We build workshop machines and sell them to small sheet-metal shops that make tanks, ducts and drums. These shops now weld long seams by hand, and they ask for a longitudinal seam welding machine that one person can run.

1. It butt-welds straight seams up to 1500 mm long, in rolled shells and between two flat sheets.
2. Shells are 300 to 900 mm in diameter, 0.6 to 2.5 mm thick, and weigh up to 80 kg. The seam lies 1.0 to 1.2 m above the floor.
3. Both edges are held flat along the whole seam with at least 45 N per millimetre, both sides together, at the lowest air pressure. Each edge can be held on its own, with both hands free for the sheet. The back of the weld gets shielding gas.
4. The arc stays within 0.5 mm of the joint, and its length corrects itself when the sheet rises or dips by 2 mm.
5. After a full seam the torch is back at its start within 30 s.
6. It works with the customer's own TIG power source at up to 200 A (13 mm current plug, ten-pole control plug) and with filler wire on 200 mm spools.
7. An emergency stop is in reach at both ends. After a stop nothing closes on a hand and no shell drops.
8. Supplies are 230 V single phase, at most 1150 W without the power source, and air at 5.5 to 6.9 bar.
9. It stands in a bay 4.4 m long and 1.3 m wide, under a 2.4 m beam, with free loading space beyond one end. It weighs no more than 1900 kg, for a two-tonne forklift.
10. We expect to sell 20 a year at a middle price. Customers must be able to change worn pieces with ordinary hand tools.

---

## What the shell dictates

A closed shell has to surround whatever backs its seam, so the backing is a long arm that is free at one end while the shell goes on. The clamps press on this arm from above. At 45 N/mm over 1500 mm that is nearly 70 kN, while the shell weighs only 0.8 kN. The clamping force sizes the machine.

The layout is a C. A pedestal stands at one end, with a clamp table reaching out above, a mandrel below it and two legs along the floor. The seam lies at 1090 mm. A 900 mm shell then hangs 190 mm above the floor, just over the 185 mm legs.

| Choice | Taken | Rejected, and why |
|---|---|---|
| Free end of mandrel | tied to the table by a latch | left free: the far end of the clamped row sinks more than 5 mm |
| Clamping | separate fingers on one flat air hose | a cylinder per finger: 3260 N at 5.5 bar needs an 87 mm bore, wider than the 76 mm pitch |
| Travel | rack and pinion | a 20 mm screw with 5 mm lead: the 30 s return needs 600 rpm, but over 2.3 m it whips at about 400 |
| Straight track | separate bar on levelling screws | milling the welded 2.57 m table: needs a far larger machine |

## Pressing evenly on thin edges

Each bank has 21 fingers on a 76 mm pitch, which clamp 1596 mm. The hose presses over a 78 mm width, 158 mm from the finger's heel; the copper toe presses at 267 mm. One bank gives 78 × 1596 × 0.55 × 158/267 = 40.5 kN. Both give 81 kN, or 51 N/mm, of which the return springs take about 1 N/mm. At 6.9 bar this is 102 kN.

A finger is 75 × 25 mm aluminium. It is most stressed where it thins to 12.5 mm above the tip: 2420 N × 29 mm / 1950 mm³ = 36 MPa at 6.9 bar. The tips lift only about 5 mm, so a hand can't get under them. Each bank has its own valve and pedal, and a third pedal is for release.

The heels press down on a steel seating bar, which hangs on 14 M10 bolts. With the slots at their worst setting each bolt carries 35 kN/14 × 55/20 = 6.9 kN. The same slots let the tips stand 3 to 30 mm apart.

## A mandrel that opens at one end

The tube is 140 mm across with a 20 mm wall, and carries a 50 × 90 mm holder for the copper insert. Welded together they have about 5100 cm⁴. Held at both ends, they sag about 1 mm under 81 kN. The fingers follow this sag one by one, and the arc control follows it with the torch.

The latch takes about 35 kN, and 44 kN at 6.9 bar. A cam with 5 mm throw lifts a vee block under the mandrel's nose and rests 5° past centre, so the load keeps it shut. The nose is most stressed just outside the holder: 44 kN × 70 mm / 18.2 cm³ = 169 MPa, half the yield of S355; fatigue at the holder's weld is still to be worked out. The stem's M16 thread carries 44 kN / 157 mm² = 280 MPa, so the stem is 42CrMo4.

An M24 jack near the root sets the mandrel for the sheet's thickness. It also lowers it by up to 50 mm, to free the insert and tips for changing.

## Carrying the arc along

Four size 25 blocks run on two profile rails. Both rail seats and the threads for rails and rack are cut in one set-up in a 35 mm bar. Sixteen set screws level this bar on the welded tube, and eight bolts hold it.

| Axis | Needed | Given |
|---|---|---|
| Travel, 1725 mm | about 100 N for the carriage and its cable chain | 600 N: 12 N m on a 20 mm pinion radius, from 100 W through 100:1 |
| Height, 100 mm | about 80 N | 300 N from 30 W on a Tr12×2 screw, which locks itself |
| Torch lift, 60 mm | about 60 N | 225 N from a 25 mm air cylinder at 5.5 bar |
| Cross, 100 mm | by hand | handwheel on the same slide |

At 3000 rpm the carriage runs at 30 × π × 40 = 3770 mm/min. Two gauge blades come down between the tips into the insert's groove, and the operator pushes the first sheet edge against them.

## Making twenty a year

Twenty machines don't pay for casting patterns or moulds. Nearly everything is cut from plate, tube and bar.

| Pieces | Material | Process and what it asks |
|---|---|---|
| Pedestal, table, legs, carriage chassis | S235 | laser and saw, welded; critical threads and bores cut afterwards |
| Mandrel and holder | S355 | sawn, welded; insert seat milled after welding |
| Latch cheeks | S355 | laser; both bores reamed in line after welding |
| Vee block, cam, shaft, latch pin | C45 | turned or milled; cam lobe hardened |
| Fingers, slides | 6061-T6 | sawn and milled from stock sections |
| Tips, insert | copper | milled; both tip edges alike, so a burnt tip turns round |
| Covers, boxes, cabinet | DC01 | laser and bend |
| Torch clamp | phenolic laminate | routed; insulates the torch |
| Edge cover | 304 | sawn channel |

Rails, rack, motors, hoses, torch, wire feeder, chiller and switchgear are bought.

## Stops, power and leads

Either stop button opens a two-channel relay, whose contactor cuts all drives. The clamp valves shut off both ways, so a closed bank stays closed and an open one stays open. The clamps close only when one switch sees the latch and another sees its lever past centre.

On 24 V, travel, height, wire, valves and controls take 4.2 + 1.3 + 2.5 + 0.5 + 1 = 9.5 A of the supply's 10 A. At most 0.5 A is left for a work lamp while everything runs.

Current, gas, water, air and signals reach the carriage through one cable chain, with a divider that keeps the torch leads and one sense lead apart from the rest. In the chain each lead bends at a radius of eight diameters or more. A boom on the carriage carries the lamp socket.

## Building and servicing it

The frame is welded, drilled and painted first. The finger banks are built on the bench and lifted in. Mandrel, jack and latch follow, then the levelled track, carriage, cabinet and cooler. To change a finger, its heel rod is drawn out through a hole in the end of the table. The travel drive slides out to the rear behind one cover.

## Check against the brief

| Need | Verdict |
|---|---|
| 1500 mm seam | met: 1596 mm clamped, and the torch passes both ends; flat sheets have 11 mm under the banks' screw heads |
| Shells 300 to 900 mm | met for clearance; at 300 mm the purge hose has 43 mm to turn under its nipple, to be tested; if it kinks, the nipple must become an elbow |
| 0.6 to 2.5 mm sheet | to be tested on weld samples |
| 80 kg shell, seam height | met: 900 N on the open nose gives 900 N × 2.21 m / 199 cm³ = 10 MPa at the root; 1090 mm. One person needs a hoist or trolley to load it, still to be settled with the buyer |
| 45 N/mm, each edge alone, backing gas | met: 50 N/mm at 5.5 bar, with the springs' share taken off; two pedals; gas channel under the insert |
| Arc within 0.5 mm | to be tested; a 20 N push on the gauge nearer the seam's middle bends its rod 0.17 mm, which grows to about 0.3 mm at the latch end; the errors of track and slides have to be added first; if the sum passes 0.5 mm, the rod must be thicker |
| Arc length over 2 mm | range met with 100 mm; response to be tested |
| Return in 30 s | met: 1500/62.8 = 24 s, and 2 s to lift and lower the torch |
| 200 A, plugs, spools | met: 250 A torch, matching plugs and hub |
| Stops | a button at each end of the front; the clamps' part is met by the circuit. One contactor alone cuts the drives and the clamp valves: its performance level must be worked out, and a second one added if it falls short; to be proved on each machine |
| 230 V, 1150 W | to be tested: 5.1 A × 230 V = 1173 VA, and the motors' real power is lower; above 1150 W, a smaller pump or chiller must go in |
| Bay and height | met: 3.93 m with the latch swinging, under 1.2 m wide, about 2.15 m high |
| 1900 kg | met by estimate: 1620 kg |
| Middle price | not costed; parts and hours must be priced before release |
| Hand tools | met: tips and insert are held by screws, fingers by a rod and screws |

The weak spots are the stem's thread, the sag of mandrel and table together, and the way jack and root share their end of the load. All three are to be measured on the first machine at 6.9 bar.

design.py (build123d, millimetres) builds the pieces and their assembly, and ends with product, the parts list, where each made piece names the folder of its shop programs. Its other words: bodies: what moves as one, the first standing still; joins: how the copies of a body hold; joints: a tree, each at 0 in the pose drawn; stops: copies that meet at the end of a range; loops: pins that close a linkage; couples: gears, screws, belts and cables; followers: pushed along until they touch; springs: their two ends; cables: drawn only; order: each copy with the way it comes from, and how far; show: about six seconds of the product at work; carries: the load of its use; yearly: how many are made in a year; spec: the ratings, loads, sizes and flows of such a product; drives: what moves each axis; tools: tool points with their payload; unit: two parts of one bought reducer or screw; tolerances: datums, sizes and fits that matter, by piece. Part 1 of 6:

FILE: design.py
"""Longitudinal seam welder for seams of 1500 mm: X along the seam toward the pedestal, Y to the rear, Z up."""

import functools
import math

from build123d import *


# ---------------------------------------------------------------- sizes
# Clamp banks. Each side leans as a whole; u runs from the finger pivot toward the seam, w square to it, upward.
LEAN = 4.5
PIVOT_Y, PIVOT_Z = 275, 1137
ROW_X, FINGERS, FINGER_PITCH = -850, 21, 76
FINGER_W, FINGER_T, FINGER_L, FINGER_SWING = 75, 25, 256, 1.1
HEEL_R, RAMP_U, NOSE_BEVEL = 12, 238, 4
TIP_U, TIP_L, TIP_W, TIP_T, TIP_BEVEL, TIP_LAND, TIP_TOE, TIP_SCREW_X = 247, 73, 50, 9, 10, 3, 10, 20
SPRING_U, SPRING_D, SPRING_WIRE, SPRING_COILS, SPRING_L, SPRING_FREE, SPRING_SEAT = 60, 13, 2, 7, 25, 31, 12
SEAT_L, SEAT_U, SEAT_W, HEEL_PLAY = 1616, (-55, 5), (-25.5, 14.5), 0.1
SEAT_BOLT_U, SEAT_SLOT_U, SEAT_SLOT = -30, -28, 13.5  # the closed tips can be set 3 to 30 apart
SEAT_BOLTS, SEAT_BOLT_PITCH = 14, 115  # each takes 7 kN at most from the heels
ROD_D, LUG_T, LUG_SOCKET, LUG_SCREW_U = 10, 12, 7, (-44, -24)
PRESS_W, PRESS_T, LIP_U, LIP_W = 26.5, 20, 215, 8
HOSE_U, HOSE_W, HOSE_END_W, HOSE_L, HOSE_WALL, BELLY_W = 158, 97, 103, 1710, 2, 78
HOSE_CLAMP_X, HOSE_CLAMP_T, HOSE_SCREW_U, HOSE_INLET_X = 843, 6, 28, 813
SIDE_OUT, SIDE_IN, SIDE_TOP, BAND_W, SIDE_FOOT = -78, -66, 57, -23, -1116
SPACING_SCREW_W, SPACING_PITCH = 7, 200

# Pedestal, table and legs
PLATE, FOOT_Z = 12, 30
PEDESTAL_X, TABLE_X = (-8, 724), (-1845, 724)
TABLE_Z, TABLE_Y, TUBE_W, TUBE_H, TUBE_WALL = 1300, 390, 150, 100, 8
WINDOW_AT, WINDOW_W, WINDOW_H, WINDOW_R = (358, -270), 520, 526, 55
END_WALL_X, FRONT_WALL_X, PARTITION_X, PARTITION_T = 693, 10, 585, 8
CROSS_TUBE, BASE_TUBE, CROSS_TUBE_Z = (150, 100, 6), (60, 100, 4), 630
DOOR, DOOR_Z, OUTLET_D = (640, 460, 2), 322, 70
CABLE_WAY_X, CABLE_WAY_Y, CABLE_WAY_D, HAND_HOLE_Z, HAND_HOLE_D = (-1732, 70), -315, 25, 1246, 50
MAIN_SWITCH_AT, MAIN_SWITCH_SCREWS, INLET_SCREWS = (265, 900), ((-26, 26), (26, -26)), ((0, -24), (0, 24))
INLET_BOX, INLET_GLAND, SWITCH_BOX, SWITCH_GLANDS, BOX_WALL = (44, 76, 64), (0, 42), (76, 76, 100), ((16, 80), (-16, 80)), (3, 10)
HEAD_T, SLOPE_T, SLOPE_U, SLOPE_Z, RIB_T = 20, 8, 205, 1280, 10
RIB_X = (-1500, -1050, -600, -150, 300)
TRAY_X, TRAY_Z, TRAY_T = 330, 1275, 6
LEG_W, LEG_X, LEG_TOP, LEG_KNEE_X, LEG_SLOPE, LEG_T, LEG_CHAMFER = 90, (-1392, 690), 185, -1255, 32, 8, 20
LEVEL_X, ANCHOR_X, LEVEL_Y, PAD_D, PAD_H = (-1328, -80, 620), -1283, 25, 70, 16
PAD_SOCKET = (12.5, 8)
COVER_W, COVER_H, COVER_T, COVER_LEAN, COVER_X, COVER_SCREW, HANDLE_PITCH = 570, 590, 3, 18.5, 322, 283, 120
EDGE_X, EDGE_Z, EDGE_H, EDGE_DEPTH, EDGE_T = (-1765, 224), 1244, 82, 18, 1.5
EDGE_BLOCK_X = (-1660, -1050, -445, 160)
STOP_BOX, STOP_DEPTH, STOP_SCREWS = 68, 53, ((-27, 24), (27, -24))
STOP_1, STOP_2, STOP_SEAM, STOP_GUARD = (680, -81), (-1803, 1248), 20, (40, 3)
PEDAL_BOX_AT, PEDAL_BOX, PEDAL_BOX_SCREWS = (625, -388), (120, 160, 60), ((35, -62), (35, 62))
HANGER_Y, HANGER_Z, HANGER_SCREW_Y, HANGER_ROD, SOCKET_AT, OUTLET_AT = 160, 1200, 38, (22, 250), (273, 445), (90, 1060)

# Mandrel. Shells of 260 across and more go on to the full length; the nose takes rings from 200 across, up to 110 long.
SHEET_Z, MANDREL_Z, MANDREL_D, MANDREL_WALL = 1090, 925, 140, 20
MANDREL_X, NOSE_X, NOSE, NOSE_GUSSET_L, NOSE_GUSSET_T = (-1360, 250), -1964, 50, 330, 20
NOSE_CHAMFER, KEEPER_CHAMFER, KEEPER_T, PURGE_D = 10, 6, 10, 4
HOLDER_X, HOLDER_W, HOLDER_H = (-1870, 10), 50, 90
INSERT_X, INSERT_W, INSERT_H, INSERT_SUNK, GROOVE_W, GROOVE_H, INSERT_GROWTH = (-1745, 0), 30, 12, 7, 6, 1, 5
INSERT_SCREW_X, RAMP_ANGLE, RAMP_H = (-1700, -15), 15, 5.5
GAS_X, GAS_W, GAS_H, GAS_PITCH, GAS_RISER_D, GAS_PORT_Z = (-1660, -40), 10, 5, 50, 6.5, 1045
PIPE_D, PIPE_WALL, PIPE_Z, PIPE_END_X = 10, 1, 1018, 120
ROOT_T, ROOT_W, ROOT_Z, BULKHEAD_T, BULKHEAD_Z = 30, 300, (720, 1045), 20, (685, 1048)
ROOT_SCREW_Y, ROOT_SCREW_Z, MANDREL_DROP, GUSSET_Y, GUSSET_T = 120, (1018, 930, 765), 50, 85, 15
TILT_SCREW_Y, TILT_SCREW_Z, DOWEL_D, DOWEL_L, DOWEL_Z = 85, (1025, 745), 12, 50, (1020, 790)
TOOLING_HOLES = ((-55, 50), (55, -170))  # they hold the bulkhead on the mill
JACK_X, JACK_BLOCK, JACK_FOOT, JACK_SCREW_Y, JACK_PAD = 72, (70, 120, 50), (90, 210), 90, (30, 40, 10)
JACK_HANGER, JACK_FORK, JACK_PLAY = (42, 57), (22, 60, 12), 1
UNDER_PORT_X = -1313
SHIELD_X, SHIELD_T, PATCH_X, PATCH_T, SHIELD_ARC, PATCH_SCREWS = (-945, -520), 2, (-1000, -945), 4, (28, 64), ((14, 12), (41, 22))

# Latch
LATCH_X, LATCH_Z, CAM_Z = -1940, 1165, 770
CHEEK_Y, CHEEK_W, CHEEK_FOOT_R, LUG_W, PIN_D = 35.5, 60, 48, 70, 25
GUIDE_Z, VEE_Z, VEE_T, VEE_ROOT = (814, 864), (895, 955), 40, 9
STEM_D, STEM_FOOT, STEM_THREAD, STEM_IN, STEM_SETTING = 25, (46, 8), 40, 17, 10
CAM_D, CAM_THROW, CAM_PAST, CAM_W, CAM_SCREW_Z, SHAFT_D, SHAFT_HEAD, SHAFT_DIMPLE = 56, 5, 5, 70, 12, 25, (40, 30), 6
LEVER_D, LEVER_L, LEVER_ANGLE, LOCK_SWING, LOCK_PIN_R, LOCK_PIN_D, LOCK_PIN_L = 16, 215, 135, 180, 30, 12, 34
LATCH_SWITCH_AT, RUNNING, TIGHT = (-42, 1120), 0.06, 0.03
LOCK_SWITCH_R, LOCK_SWITCH_PAST, SWITCH_GAP, EAR_W, HEAD_GLAND_AT = 60, 2, 1, 34, (-100, 1130)
STAY_R, STAY_PAST, STAY_REACH, STAY_Y, STAY_EYE, STAY_TUBE, STAY_ROD = 45, 8, 260, 62, (18, 11), (19, 20, 190), (8, 160)

# Alignment gauges
GAUGE_ROD_X, GAUGE_Y, GAUGE_Z, GAUGE_ROD_D, GAUGE_GAPS, GAUGE_T = (-1200, -170), 175, 1270, 20, (10, 18), 15
BLADE_ANGLE, BLADE_STROKE, BLADE_T, BLADE_PINS, BLADE_LINE, WAVE_GAP = 60, 40, 2, (70, 130), 6, 1
BLADE_L, BLADE_W, BLADE_TAB, BLADE_SLOT, BLADE_DIP = 140, 14, 28, 6.04, 0.7

# Track and travel drive
TRACK_X, TRACK_Y, TRACK_H, SEAT_DEPTH = (-1660, 690), (210, 390), 35, 2
TRACK_SCREW_Y = (262, 362)
RULE_X, RULE_Z, RULE_T, RULE_STEP = (-1420, 580), (1319, 1332), 0.5, 10
RAIL_Y, RAIL_W, RAIL_H, RAIL_L, RAIL_PITCH = (225, 343), 23, 22, 2340, 60
BLOCK_X, BLOCK_L, BLOCK_W, BLOCK_H, BLOCK_HOLES, BLOCK_THREAD = (-1400, -1085), 84, 48, 40, 35, 8  # tall size 25 block with M6 x 8
BLOCK_WASHER = (17, 6.4, 3)  # DIN 7349; it keeps the screw off the floor of the block's thread
MODULE, PINION_TEETH, PINION_X, PINION_FACE, PINION_HUB, BACKLASH = 2, 20, -1240, 18, (30, 50), 0.1
RACK, RACK_GAPS, RACK_LEAD, REDUCTION, OUTPUT_D, KEY_W = 20, 292, 12, 100, 14, 5
CHAIN_Y, CHAIN_W, CHAIN_H, CHAIN_WALL, CHAIN_PITCH, CHAIN_R, CHAIN_BEND_X, CHAIN_END_X = 284, 60, 56, 5, 56, 63, -1320, -1230
CHAIN_GATE, CHAIN_BRACKET, CHAIN_DIVIDER, STOP_POST, BUFFER_Y = 68, 16, (5, 7), (130, 108, 20), 52
TRAVEL, BUFFER_D, BUFFER_L, TRACK_END_T = (-25, 1700), 25, 30, 12
LIMIT_X, LIMIT_Y, LIMIT_CAM_X = (-1420, -1100), 188, (-1460, 615)

# Carriage
CARRIAGE_X, CARRIAGE_Y, SKIRT_Z, HOOD_Z, HOOD_T = (-1460, -830), (98, 462), 1330, 1634, 3
DECK_T, RISER_X, RISER_W, RISER_H, MOTOR_PLATE_T = 15, (-1445, -1040), 50, 35, 8
MOTOR_BOLTS, MOTOR_SLOTS, AMPLIFIER_AT = 52, ((-48, -10), (48, -10), (-48, 25), (48, 25)), (-950, 400)
AMPLIFIER_ROWS, ISOLATOR_AT, ISOLATOR_ROW = (-30, -6), (-1370, 420), 32
CONSOLE_AT, CONSOLE, CONSOLE_T, PANEL_T, CONSOLE_POSTS = (-1035, 1520), (380, 215, 90), 1.5, 2, (178, 90)
BUTTON_X, BUTTON_Z, BUTTON_HOLE, DISPLAY, CONSOLE_DISPLAY = (-165, -100, -37), (47, -5, -60), 22.5, (98, 34), (97, 54)
ARC_BOX_AT, ARC_BOX, ARC_T, ARC_DISPLAY, ARC_SCREW_Y = (-655, 228, 1520), (312, 235, 123), 2, (-64, 86), 95
BRACKET_T, BRACKET_H, BRACKET_SCREWS, ARC_FEET = 4, 88, 80, ((-125, -80), (125, -80), (-125, 80), (125, 80))
CONSOLE_KEYPAD, ARC_KEYPAD = (97, -26), (62, 62)
BOARD, BOARD_HOLES, STANDOFF_D, STANDOFF_H = (160, 100, 1.6), (75, 45), 4.2, 8
TERMINALS = {"supply": (-74, 34), "inputs": (-74, 17), "link": (-30, -44), "valves": (10, -44), "drive": (44, -44),
             "motor": (-74, 19), "switches": (-74, 2), "contacts": (-60, -44), "arc": (44, -44)}  # first pins
PLUGS, CONTROL_PLUG_PITCH, KEYPAD_SOCKET = {"display": (22, 40), "encoder": (44, 40), "controls": (4, 23)}, 9, (72, -8)
REAR_COVER, REAR_COVER_Z, HOOD_LIP, GUARD_GAP = (617, 70, 291, 2), 1326, 18, 5
HOSE_GUIDE_AT, HOSE_GUIDE, HOOD_WAYS, HOOD_SLOT = (-1400, 150), (36, 3, 88), ((-1320, 135), (-1000, 125), (-900, 330)), (-1385, 1468)
HOOD_WAY_D, HOOD_SLOT_SIZE = 30, (110, 16)
CONSOLE_WAY_X, CONSOLE_WAY_D = -110, 52
LEFT_WAY, RIGHT_WAY, ARC_WAY, WAY_D = (385, 1590), (400, 1580), (-110, 60), 40

# Torch slides: X along the screw, Z out of the channel
CROSS_AT, HEIGHT_AT = (208, 1570), (55, 1393)
SLIDE_STROKE, SADDLE, END_BLOCK, CHANNEL, SLIDE_AXIS, SADDLE_TOP = 100, (70, 68, 52), (25, 70, 50), (80, 55, 5), 30, 60
GUIDE_Y, GUIDE_D, GUIDE_SOCKET, BUSH_D, NUT, LEAD, JOURNAL_D = 22, 12, 10, 16, (22, 30), 2, 8
BUSH_L = 25  # sintered bushes to ISO 2795, one flush with each end of a bore
BEARING_SEAT, NUT_SCREW_X, END_BLOCK_ROOM = 21.98, 20, 0.5
WHEEL_GAP, WHEEL_SCREW_Z, FLAT_L, FLAT_DEPTH = 4, 6, 8, 1
SLIDE_SWITCH_X = (-67, 76)  # the lower one stops the electrode at the insert, the upper one is the home
SLIDE_SWITCH_L = 16  # short, so that the lower one's lead passes the limit cam
SLIDE_SCREW, SADDLE_HOLES, MOTOR_SCREWS, BELL_H = (102, 13), (26, 22), (26, 18), 52
LIFT_STROKE, LIFT_T = 60, 42
TORCH_X, TORCH_Z, TORCH_D, ARM_Z, ARM_T, ARM_SCREW_Y, CAP_SCREW_Y = -1700, 1182, 26, 1353, 20, 17, 20
GUARD_T, GUARD_SCREW_Z = 3, (1355, 1435)

# Wire feeder and hose boom
POST_AT, POST_D, POST_TOP, FRAME_Z, FRAME_TUBE, FRAME_X = (-1080, 148), 35, 1775, 1678, 25, (-1290, -820)
SLEEVE, SPOOL_AT, FEEDER_AT, FEEDER = (48, 104, 6), (-1200, 200, 1832), (-918, 200), (170, 104, 226)
FEEDER_SCREWS, FEEDER_PLATE_T, FRAME_WALL, ROLL_SCREWS = ((-60, 0), (60, 0)), 4, 2, ((-20, 80), (-20, 120))
SPOOL_W, SPOOL_PIN_R, HUB_FLANGE, HUB_L, HUB_THREAD = 56, 44.5, (106, 7), 108, (30, 15)
BOOM_AT, BOOM_TUBE, BOOM_FOOT_Z, BOOM_TOP, FLANGE_D, FLANGE_T, FLANGE_BOLTS = (-660, 500), 60, 1382, 2078, 120, 10, 46
HINGE_X, HINGE_Z, HINGE_BAR, ARM_ANGLE, ARM_L, JIB_ANGLE, JIB_L = -728, (1868, 2068), 30, 222, 555, 25, 430
OUTRIGGER_WALL, BOOM_WALL, BOOM_LUG_T = 4, 3, 8
TIE_D, TIE_Z, KNUCKLE_Z, JIB_H, JIB_EYE, BOOM_BOX_S = 14, (1900, 2005), (1992, 2072), 45, 40, 365
POST_HOLE_Z = (1716, 1776, 1836)

# Shelf, water cooler and electrics
SHELF_X, SHELF_Y, SHELF_Z, SHELF_T, SHELF_ARM_Y, SHELF_ARM, SHELF_WALL, SHELF_BOLT_X = (707, 1228), (-332, 200), 812, 21, (-215, 110), 40, 3, (865, 1150)
COOLER_X, COOLER_Y, COOLER_H, COOLER_T, RIVET_X, RIVET_DROP = (835, 1352), (-258, 152), 36, 3, (20, 230), 22
TANK_AT, TANK_D, STAND, STAND_H, TANK_FEET, TANK_RIBS = (1005, -125), 224, 204, 52, 88, (62, 116, 160)
PUMP_AT, PUMP_FEET, CHILLER_AT, CHILLER_FEET = (1252, -140), ((-66, 0), (66, 0)), (1250, 55), ((-75, 72), (75, 72))
JUNCTION_AT = (1178, 1035)
CABINET_Z, CABINET, CABINET_T, CABINET_POSTS, GLAND_Z, EARTH_AT = 320, (500, 380, 140), 2, (232, 172), (150, 110, 70, -90, -130), (150, -120)
LID_GAP, LID_OVER, LID_LIP, GASKET = 4, 10, 18, (12, 6)
DIN_SCREW_Y, VALVES_AT, REGULATOR_AT = 190, (230, 630), (235, 70)
CURRENT_PLUG_AT, COUPLING_AT, CONTROL_PLUG_AT, CONTROL_PLUG_LEAN = (878, -352, 690), ((862, -378, 566), (880, -378, 566)), (920, 60, 1356), 31
PEDALS = ((420, -105, 20), (540, -100, 12), (665, -85, 0))

# Standard threads and heads
PITCH = {3: 0.5, 4: 0.7, 5: 0.8, 6: 1, 8: 1.25, 10: 1.5, 12: 1.75, 16: 2, 24: 3}
CLEAR = {3: 3.4, 4: 4.5, 5: 5.5, 6: 6.6, 8: 9, 10: 11, 12: 13.5, 16: 17.5}
CAP_HEAD = {3: (5.5, 2.5), 4: (7, 3), 5: (8.5, 4), 6: (10, 5), 8: (13, 6), 10: (16, 8), 16: (24, 14)}
BUTTON_HEAD = {3: (5.7, 2), 4: (7.6, 2.5), 5: (9.5, 3), 6: (10.5, 4)}
CLINCH = {4: (5.4, 7.9, 2), 5: (6.4, 8.7, 2), 6: (8.7, 11, 4)}
HEXAGON = {5: (8, 3.5, 4.7), 8: (13, 5.3, 6.8), 12: (18, 7.5, 10.8), 16: (24, 10, 14.8), 24: (36, 15, 21.5)}
WASHER = {5: (5.3, 10, 1), 6: (6.4, 12, 1.6), 8: (8.4, 16, 1.6), 10: (10.5, 20, 2), 16: (17, 30, 3)}

# ---------------------------------------------------------------- drawing aids
UP, DOWN, LEFT, RIGHT, FRONT, BACK = (0, 0, 1), (0, 0, -1), (-1, 0, 0), (1, 0, 0), (0, -1, 0), (0, 1, 0)
STANDING, HANGING = (Align.CENTER, Align.CENTER, Align.MIN), (Align.CENTER, Align.CENTER, Align.MAX)
CUT, BOTH = Mode.SUBTRACT, (-1, 1)


def sin(degrees):
    return math.sin(math.radians(degrees))


def cos(degrees):
    return math.cos(math.radians(degrees))


def tan(degrees):
    return math.tan(math.radians(degrees))


def span(ends):
    return ends[1] - ends[0]


def middle(ends):
    return (ends[0] + ends[1]) / 2


def about(width, centre=0):
    return centre - width / 2, centre + width / 2


def row(count, pitch, centre=0):
    return [centre + (k - (count - 1) / 2) * pitch for k in range(count)]


def corners(x, y):
    return [(a * x, b * y) for a in BOTH for b in BOTH]


def level(points, z):
    return [(x, y, z) for x, y in points]


def at(point, way=UP, x=None):
    """A place whose Z axis points along way."""
    return Location(Plane(origin=point, z_dir=way, x_dir=x))


def across(x, y=0, z=0):
    """For a plate across the seam: its outline lies in Y and Z, its thickness runs toward the pedestal."""
    return at((x, y, z), RIGHT, BACK)


def facing(x, y, z):
    """For a plate along the seam: its outline lies in X and Z, its thickness runs toward the front."""
    return at((x, y, z), FRONT, RIGHT)


def spot(place, point=(0, 0, 0)):
    return [round(v, 3) for v in (place * Pos(*point)).position]


def heading(place, way=UP):
    return [round(v, 6) for v in (place * Pos(*way)).position - place.position]


def outline(*points):
    """A closed outline; a third number rounds that corner."""
    with BuildSketch() as sketch:
        Polygon(*[p[:2] for p in points], align=None)
        for p in points:
            if len(p) == 3:
                fillet(sketch.vertices().sort_by_distance((p[0], p[1], 0))[0], p[2])
    return sketch.sketch


def oblong(xs, ys, r=0):
    return outline(*[(x, y, r) if r else (x, y) for x, y in ((xs[0], ys[0]), (xs[1], ys[0]), (xs[1], ys[1]), (xs[0], ys[1]))])


def mirrored(*points):
    """An outline that is symmetric about x = 0, from its right half."""
    return outline(*points, *[(-p[0], *p[1:]) for p in reversed(points)])


def block(xs, ys, zs, r=0, mode=Mode.ADD):
    extrude(Plane.XY.offset(zs[0]) * oblong(xs, ys, r), span(zs), mode=mode)


def pegs(d, points, length, way=UP):
    with Locations(*[at(p, way) for p in points]):
        Cylinder(d / 2, length, align=STANDING)


def holes(d, points, depth, way=UP):
    """Holes into the face that looks along way."""
    with Locations(*[at(p, way) for p in points]):
        Cylinder(d / 2, depth, align=HANGING, mode=CUT)


def tapped(d, points, depth, way=UP):
    """Blind threads, drilled three pitches deeper."""
    holes(d, points, depth, way)
    holes(d - PITCH[d], points, depth + 3 * PITCH[d], way)


def slots(width, length, points, t, angle=90, z=0):
    with BuildSketch(Plane.XY.offset(z)) as sketch:
        with Locations(*points):
            SlotCenterToCenter(length, width, rotation=angle)
    extrude(sketch.sketch, t, mode=CUT)


def turned(*profile, mode=Mode.ADD):
    revolve(Plane.XZ * outline(*profile), Axis.Z, mode=mode)


def hexagon(flats, zs, mode=Mode.ADD):
    with BuildSketch(Plane.XY.offset(zs[0])) as sketch:
        RegularPolygon(flats / 2, 6, major_radius=False)
    extrude(sketch.sketch, span(zs), mode=mode)


def box_tube(w, h, wall, length):
    """A hollow section along Z, from z = 0."""
    block(about(w), about(h), (0, length), 2 * wall)
    block(about(w - 2 * wall), about(h - 2 * wall), (0, length), wall, CUT)


def mitre(z, angle, keep):
    """A saw cut through the Z axis at z, which rises with X by angle."""
    split(bisect_by=Plane(origin=(0, 0, z), z_dir=(-sin(angle), 0, cos(angle))), keep=keep)


def fold(a, b, height, t, end_height=None):
    """A flange on the edge a to b of a sheet that lies on z = 0, to its right, bent up at an inside radius of t."""
    edge = Vector(*b) - Vector(*a)
    along = edge.normalized()
    out = along.cross(Vector(UP))
    with BuildSketch() as bend:
        Circle(2 * t)
        Circle(t, mode=CUT)
        Rectangle(2 * t, 2 * t, align=(Align.MIN, Align.MAX), mode=Mode.INTERSECT)
    extrude(Plane(origin=(*a, 2 * t), x_dir=out, z_dir=-along) * bend.sketch, edge.length, dir=along)
    leg = outline((0, 2 * t), (edge.length, 2 * t), (edge.length, end_height or height), (0, height))
    extrude(Plane(origin=Vector(*a) + out * t, x_dir=along, z_dir=out) * leg, t)


def pan(w, h, t, front=0, right=0, back=0, left=0):
    """A sheet of w by h outside, with flanges of the given heights."""
    x0, x1 = -w / 2 + 2 * t * bool(left), w / 2 - 2 * t * bool(right)
    y0, y1 = -h / 2 + 2 * t * bool(front), h / 2 - 2 * t * bool(back)
    block((x0, x1), (y0, y1), (0, t))
    ring = [(x0, y0), (x1, y0), (x1, y1), (x0, y1), (x0, y0)]
    for a, b, height in zip(ring, ring[1:], (front, right, back, left)):
        if height:
            fold(a, b, *((height[0], t, height[1]) if isinstance(height, tuple) else (height, t)))


# ---------------------------------------------------------------- sizes that follow
def bank_point(u, w):
    """Distance from the seam, and height, of a point of a bank."""
    return PIVOT_Y - u * cos(LEAN) - w * sin(LEAN), PIVOT_Z - u * sin(LEAN) + w * cos(LEAN)


def side_y(z, u=SIDE_IN):
    """Half the pedestal's width at height z."""
    return bank_point(u, (z - PIVOT_Z + u * sin(LEAN)) / cos(LEAN))[0]


def ceiling(y, w=PRESS_W):
    """Height of a pressure plate's face at y from the seam."""
    return PIVOT_Z + w / cos(LEAN) - (PIVOT_Y - y) * tan(LEAN)


SLOPE_FOOT, SLOPE_HEAD = bank_point(SLOPE_U, PRESS_W + PRESS_T), (TABLE_Y - TUBE_W, SLOPE_Z)
SLOPE_W = math.dist(SLOPE_FOOT, SLOPE_HEAD)
SLOPE = math.degrees(math.atan2(SLOPE_HEAD[1] - SLOPE_FOOT[1], SLOPE_HEAD[0] - SLOPE_FOOT[0]))


def slope_z(y, t=SLOPE_T):
    return SLOPE_FOOT[1] + (y - SLOPE_FOOT[0]) * tan(SLOPE) + t / cos(SLOPE)


def blade_point(s, n):
    """Y and Z of a point of a gauge blade that is down in the insert's groove."""
    return s * cos(BLADE_ANGLE) - n * sin(BLADE_ANGLE), SHEET_Z - BLADE_DIP + s * sin(BLADE_ANGLE) + n * cos(BLADE_ANGLE)


HOSE_T, HOSE_FLAT, ROW_L = PRESS_W - FINGER_T / 2, 2 * HOSE_WALL, FINGERS * FINGER_PITCH
TABLE_L, END_TOP, HEAD_X = span(TABLE_X), TABLE_Z + 3, TABLE_X[0] - HEAD_T
SOLE_Z, LEG_Y, CROSS_TOP = FOOT_Z + PLATE, side_y(LEG_TOP - LEG_T, SIDE_OUT) + LEG_W / 2, CROSS_TUBE_Z + CROSS_TUBE[0] / 2
NOSE_Z, HOLDER_Z = MANDREL_Z + MANDREL_D / 2 - NOSE / 2, MANDREL_Z + MANDREL_D / 2
BULKHEAD_X, JACK_TOP = MANDREL_X[1] + ROOT_T, MANDREL_Z - MANDREL_D / 2 - JACK_PAD[2]
HANGER_H, TOE_RISE = HEXAGON[24][1] + JACK_PLAY, TIP_TOE * tan(LEAN + FINGER_SWING)
CAM_CENTRE = (-CAM_THROW * sin(CAM_PAST), CAM_THROW * cos(CAM_PAST))
STEM_Z = CAM_Z + CAM_CENTRE[1] + CAM_D / 2
STEM_L, VEE_APEX = round(VEE_Z[0] + STEM_IN - STEM_Z), NOSE_Z - NOSE + NOSE_CHAMFER - VEE_Z[0]
LOCK_GAP = math.degrees(math.asin((LEVER_D + LOCK_PIN_D) / 2 / LOCK_PIN_R))
LOCK_PINS = [(LOCK_PIN_R * cos(a), CAM_Z - LATCH_Z + LOCK_PIN_R * sin(a)) for a in (LEVER_ANGLE + LOCK_GAP, LEVER_ANGLE - LOCK_SWING - LOCK_GAP)]
LOCK_SWITCH_AT = (LOCK_SWITCH_R * cos(LEVER_ANGLE + LOCK_SWITCH_PAST), CAM_Z - LATCH_Z + LOCK_SWITCH_R * sin(LEVER_ANGLE + LOCK_SWITCH_PAST))
STAY_PINS = [(LATCH_X - STAY_R * sin(STAY_PAST), STAY_Y, LATCH_Z - STAY_R * cos(STAY_PAST)), (LATCH_X, STAY_Y, LATCH_Z - STAY_REACH)]
STAY_WAY = (Vector(STAY_PINS[1]) - Vector(STAY_PINS[0])).normalized()
LATCH_REST = (HEAD_X - LATCH_X, END_TOP - LATCH_Z)
LATCH_SWING = 180 + math.degrees(math.atan2(*LATCH_REST) - math.asin(CHEEK_W / 2 / math.hypot(*LATCH_REST)))
LAND_Z = TABLE_Z + TRACK_H
RAIL_Z = LAND_Z - SEAT_DEPTH
DECK_Z = RAIL_Z + BLOCK_H + RISER_H
DECK_TOP, RACK_PITCH, PINION_R = DECK_Z + DECK_T, math.pi * MODULE, MODULE * PINION_TEETH / 2
PINION_Y, RACK_X, RACK_L = TRACK_Y[1] - MODULE + PINION_R, PINION_X - (RACK_LEAD + 0.5) * RACK_PITCH, RACK_GAPS * RACK_PITCH
STOP_POST_X = CARRIAGE_X[0] + TRAVEL[0] - BUFFER_L
SLIDE_IN = (SLIDE_STROKE + SADDLE[0]) / 2
SLIDE_END = SLIDE_IN + END_BLOCK[0]
BRACKET_X = CARRIAGE_X[0] - SADDLE_TOP - PLATE
ARM_SCREWS = [(BRACKET_X - SADDLE_TOP - LIFT_T / 2 - TORCH_X, HEIGHT_AT[0] + s * ARM_SCREW_Y) for s in BOTH]
COOLER_Z, FRAME_Y = SHELF_Z + COOLER_H, POST_AT[1] - (SLEEVE[0] + FRAME_TUBE) / 2

FINGER_X, SPACING_X = row(FINGERS, FINGER_PITCH), row(9, SPACING_PITCH, ROW_X)
SEAT_BOLT_X, SEAT_SCREW_X = row(SEAT_BOLTS, SEAT_BOLT_PITCH), row(3, 5 * SEAT_BOLT_PITCH)
GAUGE_X = [ROW_X - ROW_L / 2 + k * FINGER_PITCH - GAUGE_T - BLADE_T / 2 for k in GAUGE_GAPS]  # each blade comes down between two tips
HOSE_SCREWS = [(a * HOSE_CLAMP_X, HOSE_U + b * HOSE_SCREW_U) for a in BOTH for b in BOTH]
REGULATOR_SCREWS = [(REGULATOR_AT[0] + s * 38, REGULATOR_AT[1]) for s in BOTH]
ROOT_SCREWS = [(s * ROOT_SCREW_Y, z - MANDREL_Z) for s in BOTH for z in ROOT_SCREW_Z]
TILT_SCREWS, DOWELS = [(s * TILT_SCREW_Y, z - MANDREL_Z) for s in BOTH for z in TILT_SCREW_Z], [(0, z - MANDREL_Z) for z in DOWEL_Z]
GAS_HOLE_X = row(32, GAS_PITCH, ROW_X)
RAIL_HOLE_X, RACK_HOLE_X, RACK_HOLE_Y = row(39, RAIL_PITCH), row(8, 250, RACK_X + RACK_L / 2), TRACK_Y[1] - 13
TRACK_ROWS = [[(middle(TRACK_X) + x, y) for x in RAIL_HOLE_X] for y in RAIL_Y] + [[(x, RACK_HOLE_Y) for x in RACK_HOLE_X]]
TRACK_BOLT_X, CHAIN_SCREWS = row(8, 290, -440), [(TRACK_X[1] - CHAIN_PITCH / 2, CHAIN_Y + s * 14) for s in BOTH]
TRACK_SCREWS = [(x, y) for y in TRACK_SCREW_Y for x in TRACK_BOLT_X]
TRACK_END_Y, TRACK_END_Z, LIMIT_CAM_Z, LIMIT_SCREW_X = (262, 365), TABLE_Z + 16, LAND_Z - 14, 18
STOP_POST_SCREWS = [(STOP_POST_X - STOP_POST[2] / 2, CHAIN_Y + s * 16) for s in BOTH]
BLOCK_SCREWS = [(x + a, y + b) for y in RAIL_Y for x in BLOCK_X for a, b in corners(BLOCK_HOLES / 2, BLOCK_HOLES / 2)]
MOTOR_HOLES = corners(MOTOR_BOLTS / 2 * cos(45), MOTOR_BOLTS / 2 * sin(45))
AMPLIFIER_SCREWS = [(AMPLIFIER_AT[0] + s * 60, AMPLIFIER_AT[1]) for s in BOTH]
ISOLATOR_SCREWS = [(ISOLATOR_AT[0] + s * 48, ISOLATOR_AT[1]) for s in BOTH]
PILLARS = [(x, s * CONSOLE_POSTS[1]) for x in row(3, CONSOLE_POSTS[0]) for s in BOTH]
HOOD_SCREW_X, HOOD_FRONT_Z, HOOD_REAR_Z = (CARRIAGE_X[0] + PLATE / 2, CARRIAGE_X[1] - PLATE / 2), (1365, 1490), (1440, 1600)
BUTTONS, RESET = [(x, z) for z in BUTTON_Z for x in BUTTON_X], 5
GAUGE_POST_X = (GAUGE_ROD_X[0] + 15, GAUGE_ROD_X[1] - 15)
DOOR_SCREWS = [(y, DOOR_Z + z) for y, z in corners(DOOR[0] / 2 - 12, DOOR[1] / 2 - 40)]
FLANGE_HOLES = [(FLANGE_BOLTS * cos(a), FLANGE_BOLTS * sin(a)) for a in (0, 90, 180, 270)]
LID_Z, CABLE_WAY_U = CABINET[2] + LID_GAP, (PIVOT_Y + CABLE_WAY_Y - (PRESS_W + PRESS_T) * sin(LEAN)) / cos(LEAN)
BOARD_POINTS = [(x, s * BOARD_HOLES[1]) for x in row(3, BOARD_HOLES[0]) for s in BOTH]
SHELF_BOLTS = [(x, y) for x in SHELF_BOLT_X for y in SHELF_ARM_Y]

# Places of the units
NEAR, FAR = Pos(0, -PIVOT_Y, PIVOT_Z) * Rot(-LEAN, 0, 0), Pos(0, PIVOT_Y, PIVOT_Z) * Rot(LEAN, 0, 0)
BANKS = [Pos(ROW_X, 0, 0) * Rot(0, 0, turn) * NEAR for turn in (0, 180)]
HOSES = [NEAR * Pos(ROW_X, HOSE_U, PRESS_W), FAR * Pos(ROW_X, -HOSE_U, PRESS_W)]
FINGER_PLACES = [bank * Pos(x, 0, 0) for bank in BANKS for x in FINGER_X]
CROSS, HEIGHT = at((CARRIAGE_X[0], *CROSS_AT), LEFT, FRONT), at((BRACKET_X, *HEIGHT_AT), LEFT, UP)
SLIDES = [CROSS, HEIGHT]
LIFT = HEIGHT * Pos(0, 0, SADDLE_TOP)
LOCK = facing(LATCH_X, 0, CAM_Z)
CONSOLE_BACK = facing(CONSOLE_AT[0], CARRIAGE_Y[0] - HOOD_T, CONSOLE_AT[1])
PANEL = CONSOLE_BACK * Pos(0, 0, CONSOLE[2])
ARC = Pos(*ARC_BOX_AT)
ARC_FRONT = ARC * facing(0, -ARC_BOX[1] / 2, 0)
BOARDS = [CONSOLE_BACK * Pos(60, 0, 0), ARC * Pos(0, 20, 0)]
CABINET_BACK = at((PARTITION_X, 0, CABINET_Z), LEFT, FRONT)
COVERS = [
    Pos(COVER_X, -side_y(COVER_H * cos(COVER_LEAN), SIDE_OUT) - COVER_H * sin(COVER_LEAN), 0) * Rot(-COVER_LEAN, 0, 0) * facing(0, 0, COVER_H / 2),
    FAR * at((WINDOW_AT[0], -SIDE_OUT, WINDOW_AT[1]), BACK, LEFT),
]
STOPS = [NEAR * facing(STOP_1[0], SIDE_OUT, STOP_1[1]), facing(STOP_2[0], -TABLE_Y, STOP_2[1])]
REGULATOR = NEAR * Pos(*REGULATOR_AT, PRESS_W)
VALVES = across(FRONT_WALL_X + PLATE + CROSS_TUBE[1], *VALVES_AT)
BOOM_ARM = Pos(HINGE_X, BOOM_AT[1], 0) * Rot(0, 0, ARM_ANGLE)
JIB = BOOM_ARM * Pos(ARM_L, 0, KNUCKLE_Z[1] + JIB_H / 2) * Rot(0, 0, JIB_ANGLE - ARM_ANGLE)
TIE_ANGLE = math.degrees(math.atan2(span(TIE_Z), ARM_L - HINGE_BAR))
TIE_L = (ARM_L - HINGE_BAR) / cos(TIE_ANGLE)
LEVEL_POINTS = [(x, s * (LEG_Y + LEVEL_Y)) for s in BOTH for x in LEVEL_X]
ANCHOR_POINTS = [(ANCHOR_X, s * LEG_Y + t * LEVEL_Y) for s in BOTH for t in BOTH]
GAUGE_PINS = [at((x + GAUGE_T, *blade_point(s, BLADE_LINE)), RIGHT) for x in GAUGE_X for s in BLADE_PINS]


# ---------------------------------------------------------------- pedestal and table
def make_side_plate():
    """One side of the pedestal, running on as the outer band of the clamp beam."""
    with BuildPart() as p:
        extrude(outline((TABLE_X[0], SIDE_TOP), (TABLE_X[0], BAND_W), (PEDESTAL_X[0], BAND_W, 15), (PEDESTAL_X[0], SIDE_FOOT), (PEDESTAL_X[1], SIDE_FOOT), (PEDESTAL_X[1], SIDE_TOP)), PLATE)
        block(about(WINDOW_W, WINDOW_AT[0]), about(WINDOW_H, WINDOW_AT[1]), (0, PLATE), WINDOW_R, CUT)
        holes(12, [(x, SPACING_SCREW_W, PLATE) for x in SPACING_X], PLATE)
        holes(6, [(WINDOW_AT[0], WINDOW_AT[1] + s * COVER_SCREW, PLATE) for s in BOTH], PLATE)
        holes(4, [(x + a, w + b, PLATE) for (x, w), points in ((STOP_1, STOP_SCREWS), (PEDAL_BOX_AT, PEDAL_BOX_SCREWS)) for a, b in points], PLATE)
    return p.part


def make_end_wall():
    with BuildPart() as p:
        extrude(mirrored((side_y(FOOT_Z), FOOT_Z), bank_point(SIDE_IN, PRESS_W), bank_point(LIP_U, PRESS_W)), PLATE)
        block(about(620), (95, 405), (0, PLATE), 45, CUT)
        holes(OUTLET_D, [(*OUTLET_AT, PLATE)], PLATE)
        holes(24, [(*SOCKET_AT, PLATE)], PLATE)
        holes(CLEAR[4], [(SOCKET_AT[0] + a, SOCKET_AT[1] + b, PLATE) for a, b in INLET_SCREWS], PLATE)
    return p.part


def make_front_wall():
    """The mandrel passes through its throat; the cabinet is reached through the opening below."""
    throat = ROOT_W / 2 + 12
    with BuildPart() as p:
        extrude(mirrored((side_y(FOOT_Z), FOOT_Z), bank_point(SIDE_IN, PRESS_W), (throat, ceiling(throat)), (throat, CROSS_TOP - 5, 12)), PLATE)
        block(about(DOOR[0] - 60), about(DOOR[1] - 30, DOOR_Z), (0, PLATE), 30, CUT)
        holes(6, level(DOOR_SCREWS, PLATE), PLATE)
        holes(50, [(*MAIN_SWITCH_AT, PLATE)], PLATE)
        holes(CLEAR[4], [(MAIN_SWITCH_AT[0] + a, MAIN_SWITCH_AT[1] + b, PLATE) for a, b in MAIN_SWITCH_SCREWS], PLATE)
    return p.part


def make_service_door():
    with BuildPart() as p:
        block(about(DOOR[0]), about(DOOR[1]), (0, DOOR[2]), 20)
        holes(CLEAR[6], [(y, z - DOOR_Z, DOOR[2]) for y, z in DOOR_SCREWS], DOOR[2])
    return p.part


def make_partition():
    with BuildPart() as p:
        extrude(mirrored((side_y(FOOT_Z), FOOT_Z), (side_y(540), 540)), PARTITION_T)
        holes(5, [(y, CABINET_Z + z, PARTITION_T) for y, z in corners(*CABINET_POSTS)], PARTITION_T)
        holes(5, [(s * DIN_SCREW_Y, CABINET_Z, PARTITION_T) for s in BOTH] + [(EARTH_AT[0], CABINET_Z + EARTH_AT[1], PARTITION_T)], PARTITION_T)
    return p.part


def tie_tube(section, z):
    """A tube between the leaning side plates, its X upward."""
    reach = side_y(z)
    with Locations((0, 0, -reach - 20)):
        add(hollow_section(*section, 2 * reach + 40))
    mitre(-reach, LEAN, Keep.TOP)
    mitre(reach, -LEAN, Keep.BOTTOM)


def hollow_section(w, h, wall, length):
    with BuildPart() as p:
        box_tube(w, h, wall, length)
    return p.part


def make_base_tube():
    with BuildPart() as p:
        tie_tube(BASE_TUBE, FOOT_Z + BASE_TUBE[0] / 2)
        holes(8, [(-BASE_TUBE[0] / 2, 0, 0)], BASE_TUBE[2], LEFT)  # vent
    return p.part


def make_cross_tube():
    h, w, wall = CROSS_TUBE
    with BuildPart() as p:
        tie_tube(CROSS_TUBE, CROSS_TUBE_Z)
        holes(25, [(h / 2, 0, 0)], wall, RIGHT)
        holes(6, [(h / 2, 0, s * JACK_SCREW_Y) for s in BOTH], wall, RIGHT)
        holes(5, [(VALVES_AT[1] - CROSS_TUBE_Z, w / 2, VALVES_AT[0] + s * 55) for s in BOTH], wall, BACK)
    return p.part


def make_bulkhead():
    """The root screws stand at the top of their slots when the insert is at the sheet's height; two milled slots keep the dowels on the seam's line."""
    with BuildPart() as p:
        block(about(ROOT_W), (BULKHEAD_Z[0] - MANDREL_Z, BULKHEAD_Z[1] - MANDREL_Z), (0, BULKHEAD_T), 3)
        slots(CLEAR[16], MANDREL_DROP + 16 - CLEAR[16], [(y, z - MANDREL_DROP / 2) for y, z in ROOT_SCREWS], BULKHEAD_T)
        slots(DOWEL_D + RUNNING, MANDREL_DROP + 2, [(y, z - MANDREL_DROP / 2) for y, z in DOWELS], BULKHEAD_T)
        holes(CLEAR[8], level(TOOLING_HOLES, BULKHEAD_T), BULKHEAD_T)
    return p.part


def make_gusset():
    length, top = END_WALL_X - BULKHEAD_X - BULKHEAD_T, ceiling(GUSSET_Y) - MANDREL_Z
    with BuildPart() as p:
        extrude(outline((0, -205), (length - 70, 175), (length, 175), (length, top), (110, top), (0, 87)), GUSSET_T)
    return p.part


def make_pressure_plate():
    """The underside of a clamp beam, which the hose pushes against."""
    with BuildPart() as p:
        block((TABLE_X[0] - ROW_X, TABLE_X[1] - ROW_X), (SIDE_IN, LIP_U), (0, PRESS_T))
        holes(10, [(x, SEAT_BOLT_U, PRESS_T) for x in SEAT_BOLT_X], PRESS_T)
        holes(6, level(HOSE_SCREWS, PRESS_T) + [(x - ROW_X, u, PRESS_T) for x, u in REGULATOR_SCREWS], PRESS_T)
        holes(CABLE_WAY_D, [(x - ROW_X, CABLE_WAY_U, PRESS_T) for x in CABLE_WAY_X], PRESS_T)
    return p.part


def make_lip():
    with BuildPart() as p:
        block(about(ROW_L), about(LIP_W), (0, HOSE_T))
    return p.part


def make_rib():
    under, top = TABLE_Z - TUBE_H, PRESS_W + PRESS_T
    points = [(90, ceiling(90, top)), (325, ceiling(325, top)), (325, under), (SLOPE_HEAD[0], under), SLOPE_HEAD, (90, slope_z(90, 0))]
    with BuildPart() as p:
        extrude(outline(*[(y, z - under) for y, z in points]), RIB_T)
    return p.part


def make_slope_plate():
    with BuildPart() as p:
        block(about(TABLE_L), (0, SLOPE_W), (0, SLOPE_T))
    return p.part


def make_front_tube():
    with BuildPart() as p:
        box_tube(TUBE_W, TUBE_H, TUBE_WALL, TABLE_L)
        holes(4, [(-TUBE_W / 2, STOP_2[1] + b - TABLE_Z + TUBE_H / 2, STOP_2[0] + a - TABLE_X[0]) for a, b in STOP_SCREWS], TUBE_WALL, LEFT)
        # The far stop's and the latch's cables are drawn straight along the tube between two hand holes under the edge cover
        holes(HAND_HOLE_D, [(-TUBE_W / 2, HAND_HOLE_Z - TABLE_Z + TUBE_H / 2, x - TABLE_X[0]) for x in CABLE_WAY_X], TUBE_WALL, LEFT)
        holes(CABLE_WAY_D, [(CABLE_WAY_Y + TABLE_Y - TUBE_W / 2, -TUBE_H / 2, x - TABLE_X[0]) for x in CABLE_WAY_X], TUBE_WALL, FRONT)
    return p.part


def make_rear_tube():
    with BuildPart() as p:
        box_tube(TUBE_W, TUBE_H, TUBE_WALL, TABLE_L)
        holes(8, [(CHAIN_Y - TABLE_Y + TUBE_W / 2, TUBE_H / 2, x - TABLE_X[0]) for x in TRACK_BOLT_X], TUBE_WALL, BACK)
    return p.part


def make_head_plate():
    with BuildPart() as p:
        extrude(mirrored((100, -196), (352, -182, 20), (TABLE_Y + 2, -100, 20), (TABLE_Y + 2, END_TOP - TABLE_Z, 15)), HEAD_T)
        holes(12, [(LATCH_SWITCH_AT[0], LATCH_SWITCH_AT[1] - TABLE_Z, HEAD_T)], HEAD_T)
        holes(16, [(HEAD_GLAND_AT[0], HEAD_GLAND_AT[1] - TABLE_Z, HEAD_T)], HEAD_T)
        holes(26, [(s * (PIVOT_Y + 2), PIVOT_Z - TABLE_Z, HEAD_T) for s in BOTH], HEAD_T)  # a heel rod is drawn out here to change a finger
    return p.part


def make_tail_plate():
    with BuildPart() as p:
        extrude(mirrored((TABLE_Y - 20, -132), (TABLE_Y + 2, -105, 15), (TABLE_Y + 2, END_TOP - TABLE_Z, 15)), PLATE)
        holes(80, [(0, -64, PLATE)], PLATE)
        holes(8, [(HANGER_Y + s * HANGER_SCREW_Y, HANGER_Z - TABLE_Z, PLATE) for s in BOTH], PLATE)
    return p.part


def make_pedal_tray():
    with BuildPart() as p:
        block((0, TABLE_X[1] - TRAY_X), about(2 * (SLOPE_FOOT[0] + (TRAY_Z - slope_z(SLOPE_FOOT[0])) / tan(SLOPE))), (0, TRAY_T))
    return p.part


def leg_profile(inset):
    """The leg's side view, that far under its skin."""
    nose = LEG_TOP - (LEG_KNEE_X - LEG_X[0]) * tan(LEG_SLOPE)
    points = [(LEG_X[0] + inset, SOLE_Z), (LEG_X[1], SOLE_Z), (LEG_X[1], LEG_TOP - inset)]
    points += [(LEG_KNEE_X + inset * tan(LEG_SLOPE / 2), LEG_TOP - inset, 20 - inset), (LEG_X[0] + inset, nose - inset * tan(45 - LEG_SLOPE / 2), 20 - inset)]
    return outline(*[(x, z - SOLE_Z, *r) for x, z, *r in points])


def make_leg_web():
    with BuildPart() as p:
        extrude(leg_profile(LEG_T), LEG_T)
    return p.part


def make_leg_cap():
    with BuildPart() as p:
        extrude(Plane.XZ * leg_profile(0), LEG_W / 2, both=True)
        extrude(Plane.XZ * leg_profile(LEG_T), LEG_W / 2, both=True, mode=CUT)
        chamfer(p.edges().filter_by(Axis.Z).group_by(Axis.X)[-1], LEG_CHAMFER)
    return p.part


def make_leg_sole():
    half, notch = LEG_W / 2, LEG_Y - side_y(FOOT_Z, SIDE_OUT)
    with BuildPart() as p:
        extrude(outline((LEG_X[0], -half), (LEG_X[1] - LEG_CHAMFER, -half), (LEG_X[1], LEG_CHAMFER - half), (LEG_X[1], notch), (PEDESTAL_X[0] - 1, notch), (PEDESTAL_X[0] - 1, half), (LEG_X[0], half)), PLATE)
        holes(12, [(x, -LEVEL_Y, PLATE) for x in LEVEL_X] + [(ANCHOR_X, s * LEVEL_Y, PLATE) for s in BOTH], PLATE)
    return p.part


PAD_PROFILE = [(0, PAD_H), (14, PAD_H), (PAD_D / 2, 7), (PAD_D / 2, 0), (0, 0)]


def make_foot_pad():
    """The levelling screw's end turns freely in its socket and bears on the socket's floor."""
    with BuildPart() as p:
        turned(*PAD_PROFILE)
        holes(PAD_SOCKET[0], [(0, 0, PAD_H)], PAD_SOCKET[1])
    return p.part

def make_access_cover():
    with BuildPart() as p:
        block(about(COVER_W), about(COVER_H), (0, COVER_T), 30)
        slots(7, 30, [(0, s * (COVER_SCREW + 15)) for s in BOTH], COVER_T)
        holes(CLEAR[6], [(0, s * HANDLE_PITCH / 2, COVER_T) for s in BOTH], COVER_T)
    return p.part


def make_handle():
    reach = HANDLE_PITCH / 2
    with BuildPart() as p:
        extrude(Plane.YZ * outline((-reach - 9, 0), (reach + 9, 0), (reach + 9, 42, 24), (-reach - 9, 42, 24)), 10, both=True)
        extrude(Plane.YZ * outline((-reach + 9, 0), (reach - 9, 0), (reach - 9, 30, 12), (-reach + 9, 30, 12)), 10, both=True, mode=CUT)
        holes(6, [(0, s * reach, 0) for s in BOTH], 12, DOWN)
    return p.part


def make_edge_cover():
    with BuildPart() as p:
        block(about(span(EDGE_X)), about(EDGE_H), (0, EDGE_DEPTH))
        block(about(span(EDGE_X)), about(EDGE_H - 2 * EDGE_T), (EDGE_T, EDGE_DEPTH), mode=CUT)
        holes(CLEAR[5], [(middle(EDGE_X) - x, -EDGE_H / 2, EDGE_DEPTH - 6) for x in EDGE_BLOCK_X], EDGE_T, FRONT)
    return p.part


def make_edge_block():
    with BuildPart() as p:
        block(about(30), about(12), about(EDGE_H - 2 * EDGE_T))
        tapped(5, [(0, 0, EDGE_T - EDGE_H / 2)], 12, DOWN)
    return p.part


def make_hanger_block():
    with BuildPart() as p:
        block(about(110), about(56), (0, 30))
        holes(CLEAR[8], [(s * HANGER_SCREW_Y, 0, 30) for s in BOTH], 30)
        holes(HANGER_ROD[0] + 0.2, [(0, 0, 30)], 30)
    return p.part


def make_hanger_rod():
    with BuildPart() as p:
        pegs(HANGER_ROD[0], [(0, 0, 0)], HANGER_ROD[1])
    return p.part


# ---------------------------------------------------------------- finger banks
def make_finger():
    half = FINGER_T / 2
    with BuildPart() as p:
        side = outline((-half, -half, HEEL_R), (FINGER_L, -half), (FINGER_L, -NOSE_BEVEL), (FINGER_L - NOSE_BEVEL, 0), (RAMP_U, 0), (RAMP_U - half, half), (-half, half, HEEL_R))
        extrude(Plane.YZ * side, FINGER_W / 2, both=True)
        holes(ROD_D + 0.2, [(FINGER_W / 2, 0, 0)], FINGER_W, RIGHT)
        holes(CLEAR[8], [(0, SPRING_U, -half)], FINGER_T, DOWN)
        holes(SPRING_D + 2, [(0, SPRING_U, -half)], SPRING_SEAT, DOWN)
        holes(CLEAR[5], [(s * TIP_SCREW_X, TIP_U, -half) for s in BOTH], half, DOWN)
    return p.part


TIP_SECTION = [(-TIP_W / 2, 0), (TIP_W / 2, 0), (TIP_W / 2, TIP_LAND), (TIP_W / 2 - TIP_BEVEL, TIP_T), (TIP_BEVEL - TIP_W / 2, TIP_T), (-TIP_W / 2, TIP_LAND)]


def make_tip():
    """Its toe lies flat on the sheet when the bank is shut. Both edges are alike, so that a burnt tip can be turned round."""
    with BuildPart() as p:
        extrude(Plane.YZ * outline(*TIP_SECTION), TIP_L / 2, both=True)
        for s in BOTH:
            extrude(Plane.YZ * outline((s * (TIP_W / 2 - TIP_TOE), 0), (s * TIP_W / 2, 0), (s * TIP_W / 2, TOE_RISE)), TIP_L / 2, both=True, mode=CUT)
        holes(5, [(s * TIP_SCREW_X, 0, TIP_T) for s in BOTH], TIP_T)
    return p.part


def ring(outside, inside, length):
    with BuildPart() as p:
        pegs(outside, [(0, 0, 0)], length)
        holes(inside, [(0, 0, length)], length)
    return p.part


def make_finger_spring():
    return ring(SPRING_D, SPRING_D - 2 * SPRING_WIRE, SPRING_L)


def make_seating_bar():
    heel = -FINGER_T / 2 - HEEL_PLAY
    with BuildPart() as p:
        block(about(SEAT_L), SEAT_U, SEAT_W)
        block(about(SEAT_L), (heel, SEAT_U[1]), (heel, SEAT_W[1]), mode=CUT)
        slots(CLEAR[10], SEAT_SLOT, [(x, SEAT_SLOT_U) for x in SEAT_BOLT_X], span(SEAT_W), z=SEAT_W[0])
        holes(CLEAR[6], [(x, SEAT_SLOT_U, SEAT_W[1]) for x in SEAT_SCREW_X], span(SEAT_W))
        for s in BOTH:
            tapped(6, [(s * SEAT_L / 2, u, 0) for u in LUG_SCREW_U], 15, (s, 0, 0))
    return p.part


def make_adjusting_plate():
    t = PRESS_W - SEAT_W[1]
    with BuildPart() as p:
        block(about(SEAT_L), (SEAT_U[0], 98), (0, t))
        slots(CLEAR[10], 3 * SEAT_SLOT, [(x, SEAT_SLOT_U - SEAT_SLOT) for x in SEAT_BOLT_X], t)
        holes(6, [(x, SEAT_SLOT_U, t) for x in SEAT_SCREW_X], t)
        holes(6, [(x, SPRING_U, t) for x in FINGER_X], t)
    return p.part


def make_heel_rod():
    with BuildPart() as p:
        Cylinder(ROD_D / 2, SEAT_L + 2 * LUG_SOCKET - 1)
    return p.part


def make_rod_lug():
    with BuildPart() as p:
        block((SEAT_U[0], 14), about(28), (0, LUG_T))
        holes(CLEAR[6], [(u, 0, LUG_T) for u in LUG_SCREW_U], LUG_T)
        holes(ROD_D + 0.2, [(0, 0, 0)], LUG_SOCKET, DOWN)
    return p.part


def make_clamp_hose():
    """A flat hose of 63 mm bore, hanging under z = 0, with its ends pinched and its inlet near the pedestal."""
    with BuildPart() as p:
        for inset, mode in ((0, Mode.ADD), (HOSE_WALL, CUT)):
            with BuildSketch(Plane.YZ):
                with Locations((0, -HOSE_T / 2)):
                    SlotOverall(HOSE_W - 2 * inset, HOSE_T - 2 * inset)
            extrude(amount=HOSE_CLAMP_X - 15 - inset, both=True, mode=mode)
        for s in BOTH:
            block(sorted((s * (HOSE_CLAMP_X - 15), s * HOSE_L / 2)), about(HOSE_END_W), (-HOSE_FLAT, 0))
        block(about(ROW_L), about(BELLY_W), (-HOSE_T, HOSE_WALL - HOSE_T), mode=CUT)
        pegs(12, [(HOSE_INLET_X, 0, -HOSE_T)], 18, DOWN)
        holes(6, [(HOSE_INLET_X, 0, -HOSE_T - 18)], 18 + HOSE_WALL, DOWN)
        holes(CLEAR[6], [(x, u - HOSE_U, 0) for x, u in HOSE_SCREWS], HOSE_FLAT)
    return p.part


def make_hose_belly():
    # The hose's lower wall bulges down with the fingers as the hose fills; it is drawn as a rigid strip
    with BuildPart() as p:
        block(about(ROW_L - 0.2), about(BELLY_W - 0.3), (-HOSE_T, 3 * HOSE_WALL - HOSE_T))
    return p.part


def make_hose_clamp():
    with BuildPart() as p:
        block(about(20), about(HOSE_END_W + 5), (0, HOSE_CLAMP_T), 2)
        holes(CLEAR[6], [(0, s * HOSE_SCREW_U, HOSE_CLAMP_T) for s in BOTH], HOSE_CLAMP_T)
    return p.part


# ---------------------------------------------------------------- mandrel
def make_mandrel_tube():
    with BuildPart() as p:
        pegs(MANDREL_D, [(0, 0, 0)], span(MANDREL_X))
        holes(MANDREL_D - 2 * MANDREL_WALL, [(0, 0, 0)], span(MANDREL_X), DOWN)
        holes(10, [(0, -MANDREL_D / 2, UNDER_PORT_X - MANDREL_X[0])], MANDREL_WALL + 1, FRONT)
        holes(PURGE_D, [(MANDREL_D / 2, 0, z) for z in row(6, 240, 680)], MANDREL_WALL + 1, RIGHT)  # purge gas leaves here and floods the shell
        for x, turn in PATCH_SCREWS:
            way = Vector(-cos(SHIELD_ARC[0] + turn), sin(SHIELD_ARC[0] + turn), 0)
            tapped(5, [way * MANDREL_D / 2 + Vector(0, 0, PATCH_X[0] + x - MANDREL_X[0])], 9, way)
    return p.part


def shell(length, t):
    """A strip rolled to lie on the mandrel's tube, from its lower edge along Y."""
    revolve(Plane.YZ * oblong((0, length), (0, t)), Axis((0, 0, MANDREL_D / 2 + t), FRONT), span(SHIELD_ARC))


def make_mandrel_shield():
    with BuildPart() as p:
        shell(span(SHIELD_X), SHIELD_T)
    return p.part


PATCH_R = MANDREL_D / 2 + PATCH_T
PATCH_HOLES = [((PATCH_R * sin(turn), x, PATCH_R * (1 - cos(turn))), (sin(turn), 0, -cos(turn))) for x, turn in PATCH_SCREWS]


def make_mandrel_patch():
    with BuildPart() as p:
        shell(span(PATCH_X), PATCH_T)
        for point, way in PATCH_HOLES:
            holes(CLEAR[5], [point], PATCH_T + 1, way)
    return p.part


def make_mandrel_cap():
    with BuildPart() as p:
        pegs(MANDREL_D, [(0, 0, 0)], 15)
    return p.part


NOSE_L = MANDREL_X[0] - 15 - NOSE_X


def nose_section(bevel):
    return mirrored((NOSE / 2 - bevel, -NOSE / 2), (NOSE / 2, bevel - NOSE / 2), (NOSE / 2, NOSE / 2))


def make_nose():
    """Its end is the mandrel's stub: the two bevels lie flat in the latch's vee."""
    with BuildPart() as p:
        extrude(Plane.YZ * nose_section(NOSE_CHAMFER), NOSE_L / 2, both=True)
        tapped(6, [(x, -NOSE / 2, 0) for x in row(4, 85, NOSE_L / 2 - 210)], 10, FRONT)  # for shell supports
    return p.part


def make_keeper():
    """The raised vee stands behind it, so that the latch can't swing out until it is unlocked."""
    with BuildPart() as p:
        extrude(nose_section(KEEPER_CHAMFER), KEEPER_T)
    return p.part


def make_nose_gusset():
    with BuildPart() as p:
        extrude(outline((0, 0), (-NOSE_GUSSET_L, 0), (-NOSE_GUSSET_L, -5), (0, NOSE + 6 - MANDREL_D)), NOSE_GUSSET_T)
    return p.part


def make_insert_holder():
    """Backing gas enters at the side, rises into the channel and leaves through the insert."""
    floor = HOLDER_H - INSERT_SUNK
    with BuildPart() as p:
        block(HOLDER_X, about(HOLDER_W), (0, HOLDER_H))
        block(HOLDER_X, about(INSERT_W + 0.1), (floor, HOLDER_H), mode=CUT)
        slots(GAS_W, span(GAS_X), [(middle(GAS_X), 0)], GAS_H, 0, floor - GAS_H)
        tapped(6, [(x, 0, floor) for x in INSERT_SCREW_X], 14)
        holes(GAS_RISER_D, [(GAS_X[1], 0, floor)], floor - GAS_PORT_Z + HOLDER_Z)
        holes(10, [(GAS_X[1], -HOLDER_W / 2, GAS_PORT_Z - HOLDER_Z)], 12, FRONT)
        holes(8.5, [(GAS_X[1], -HOLDER_W / 2, GAS_PORT_Z - HOLDER_Z)], HOLDER_W / 2 + 4, FRONT)
    return p.part


RAMP_L = RAMP_H / tan(RAMP_ANGLE)
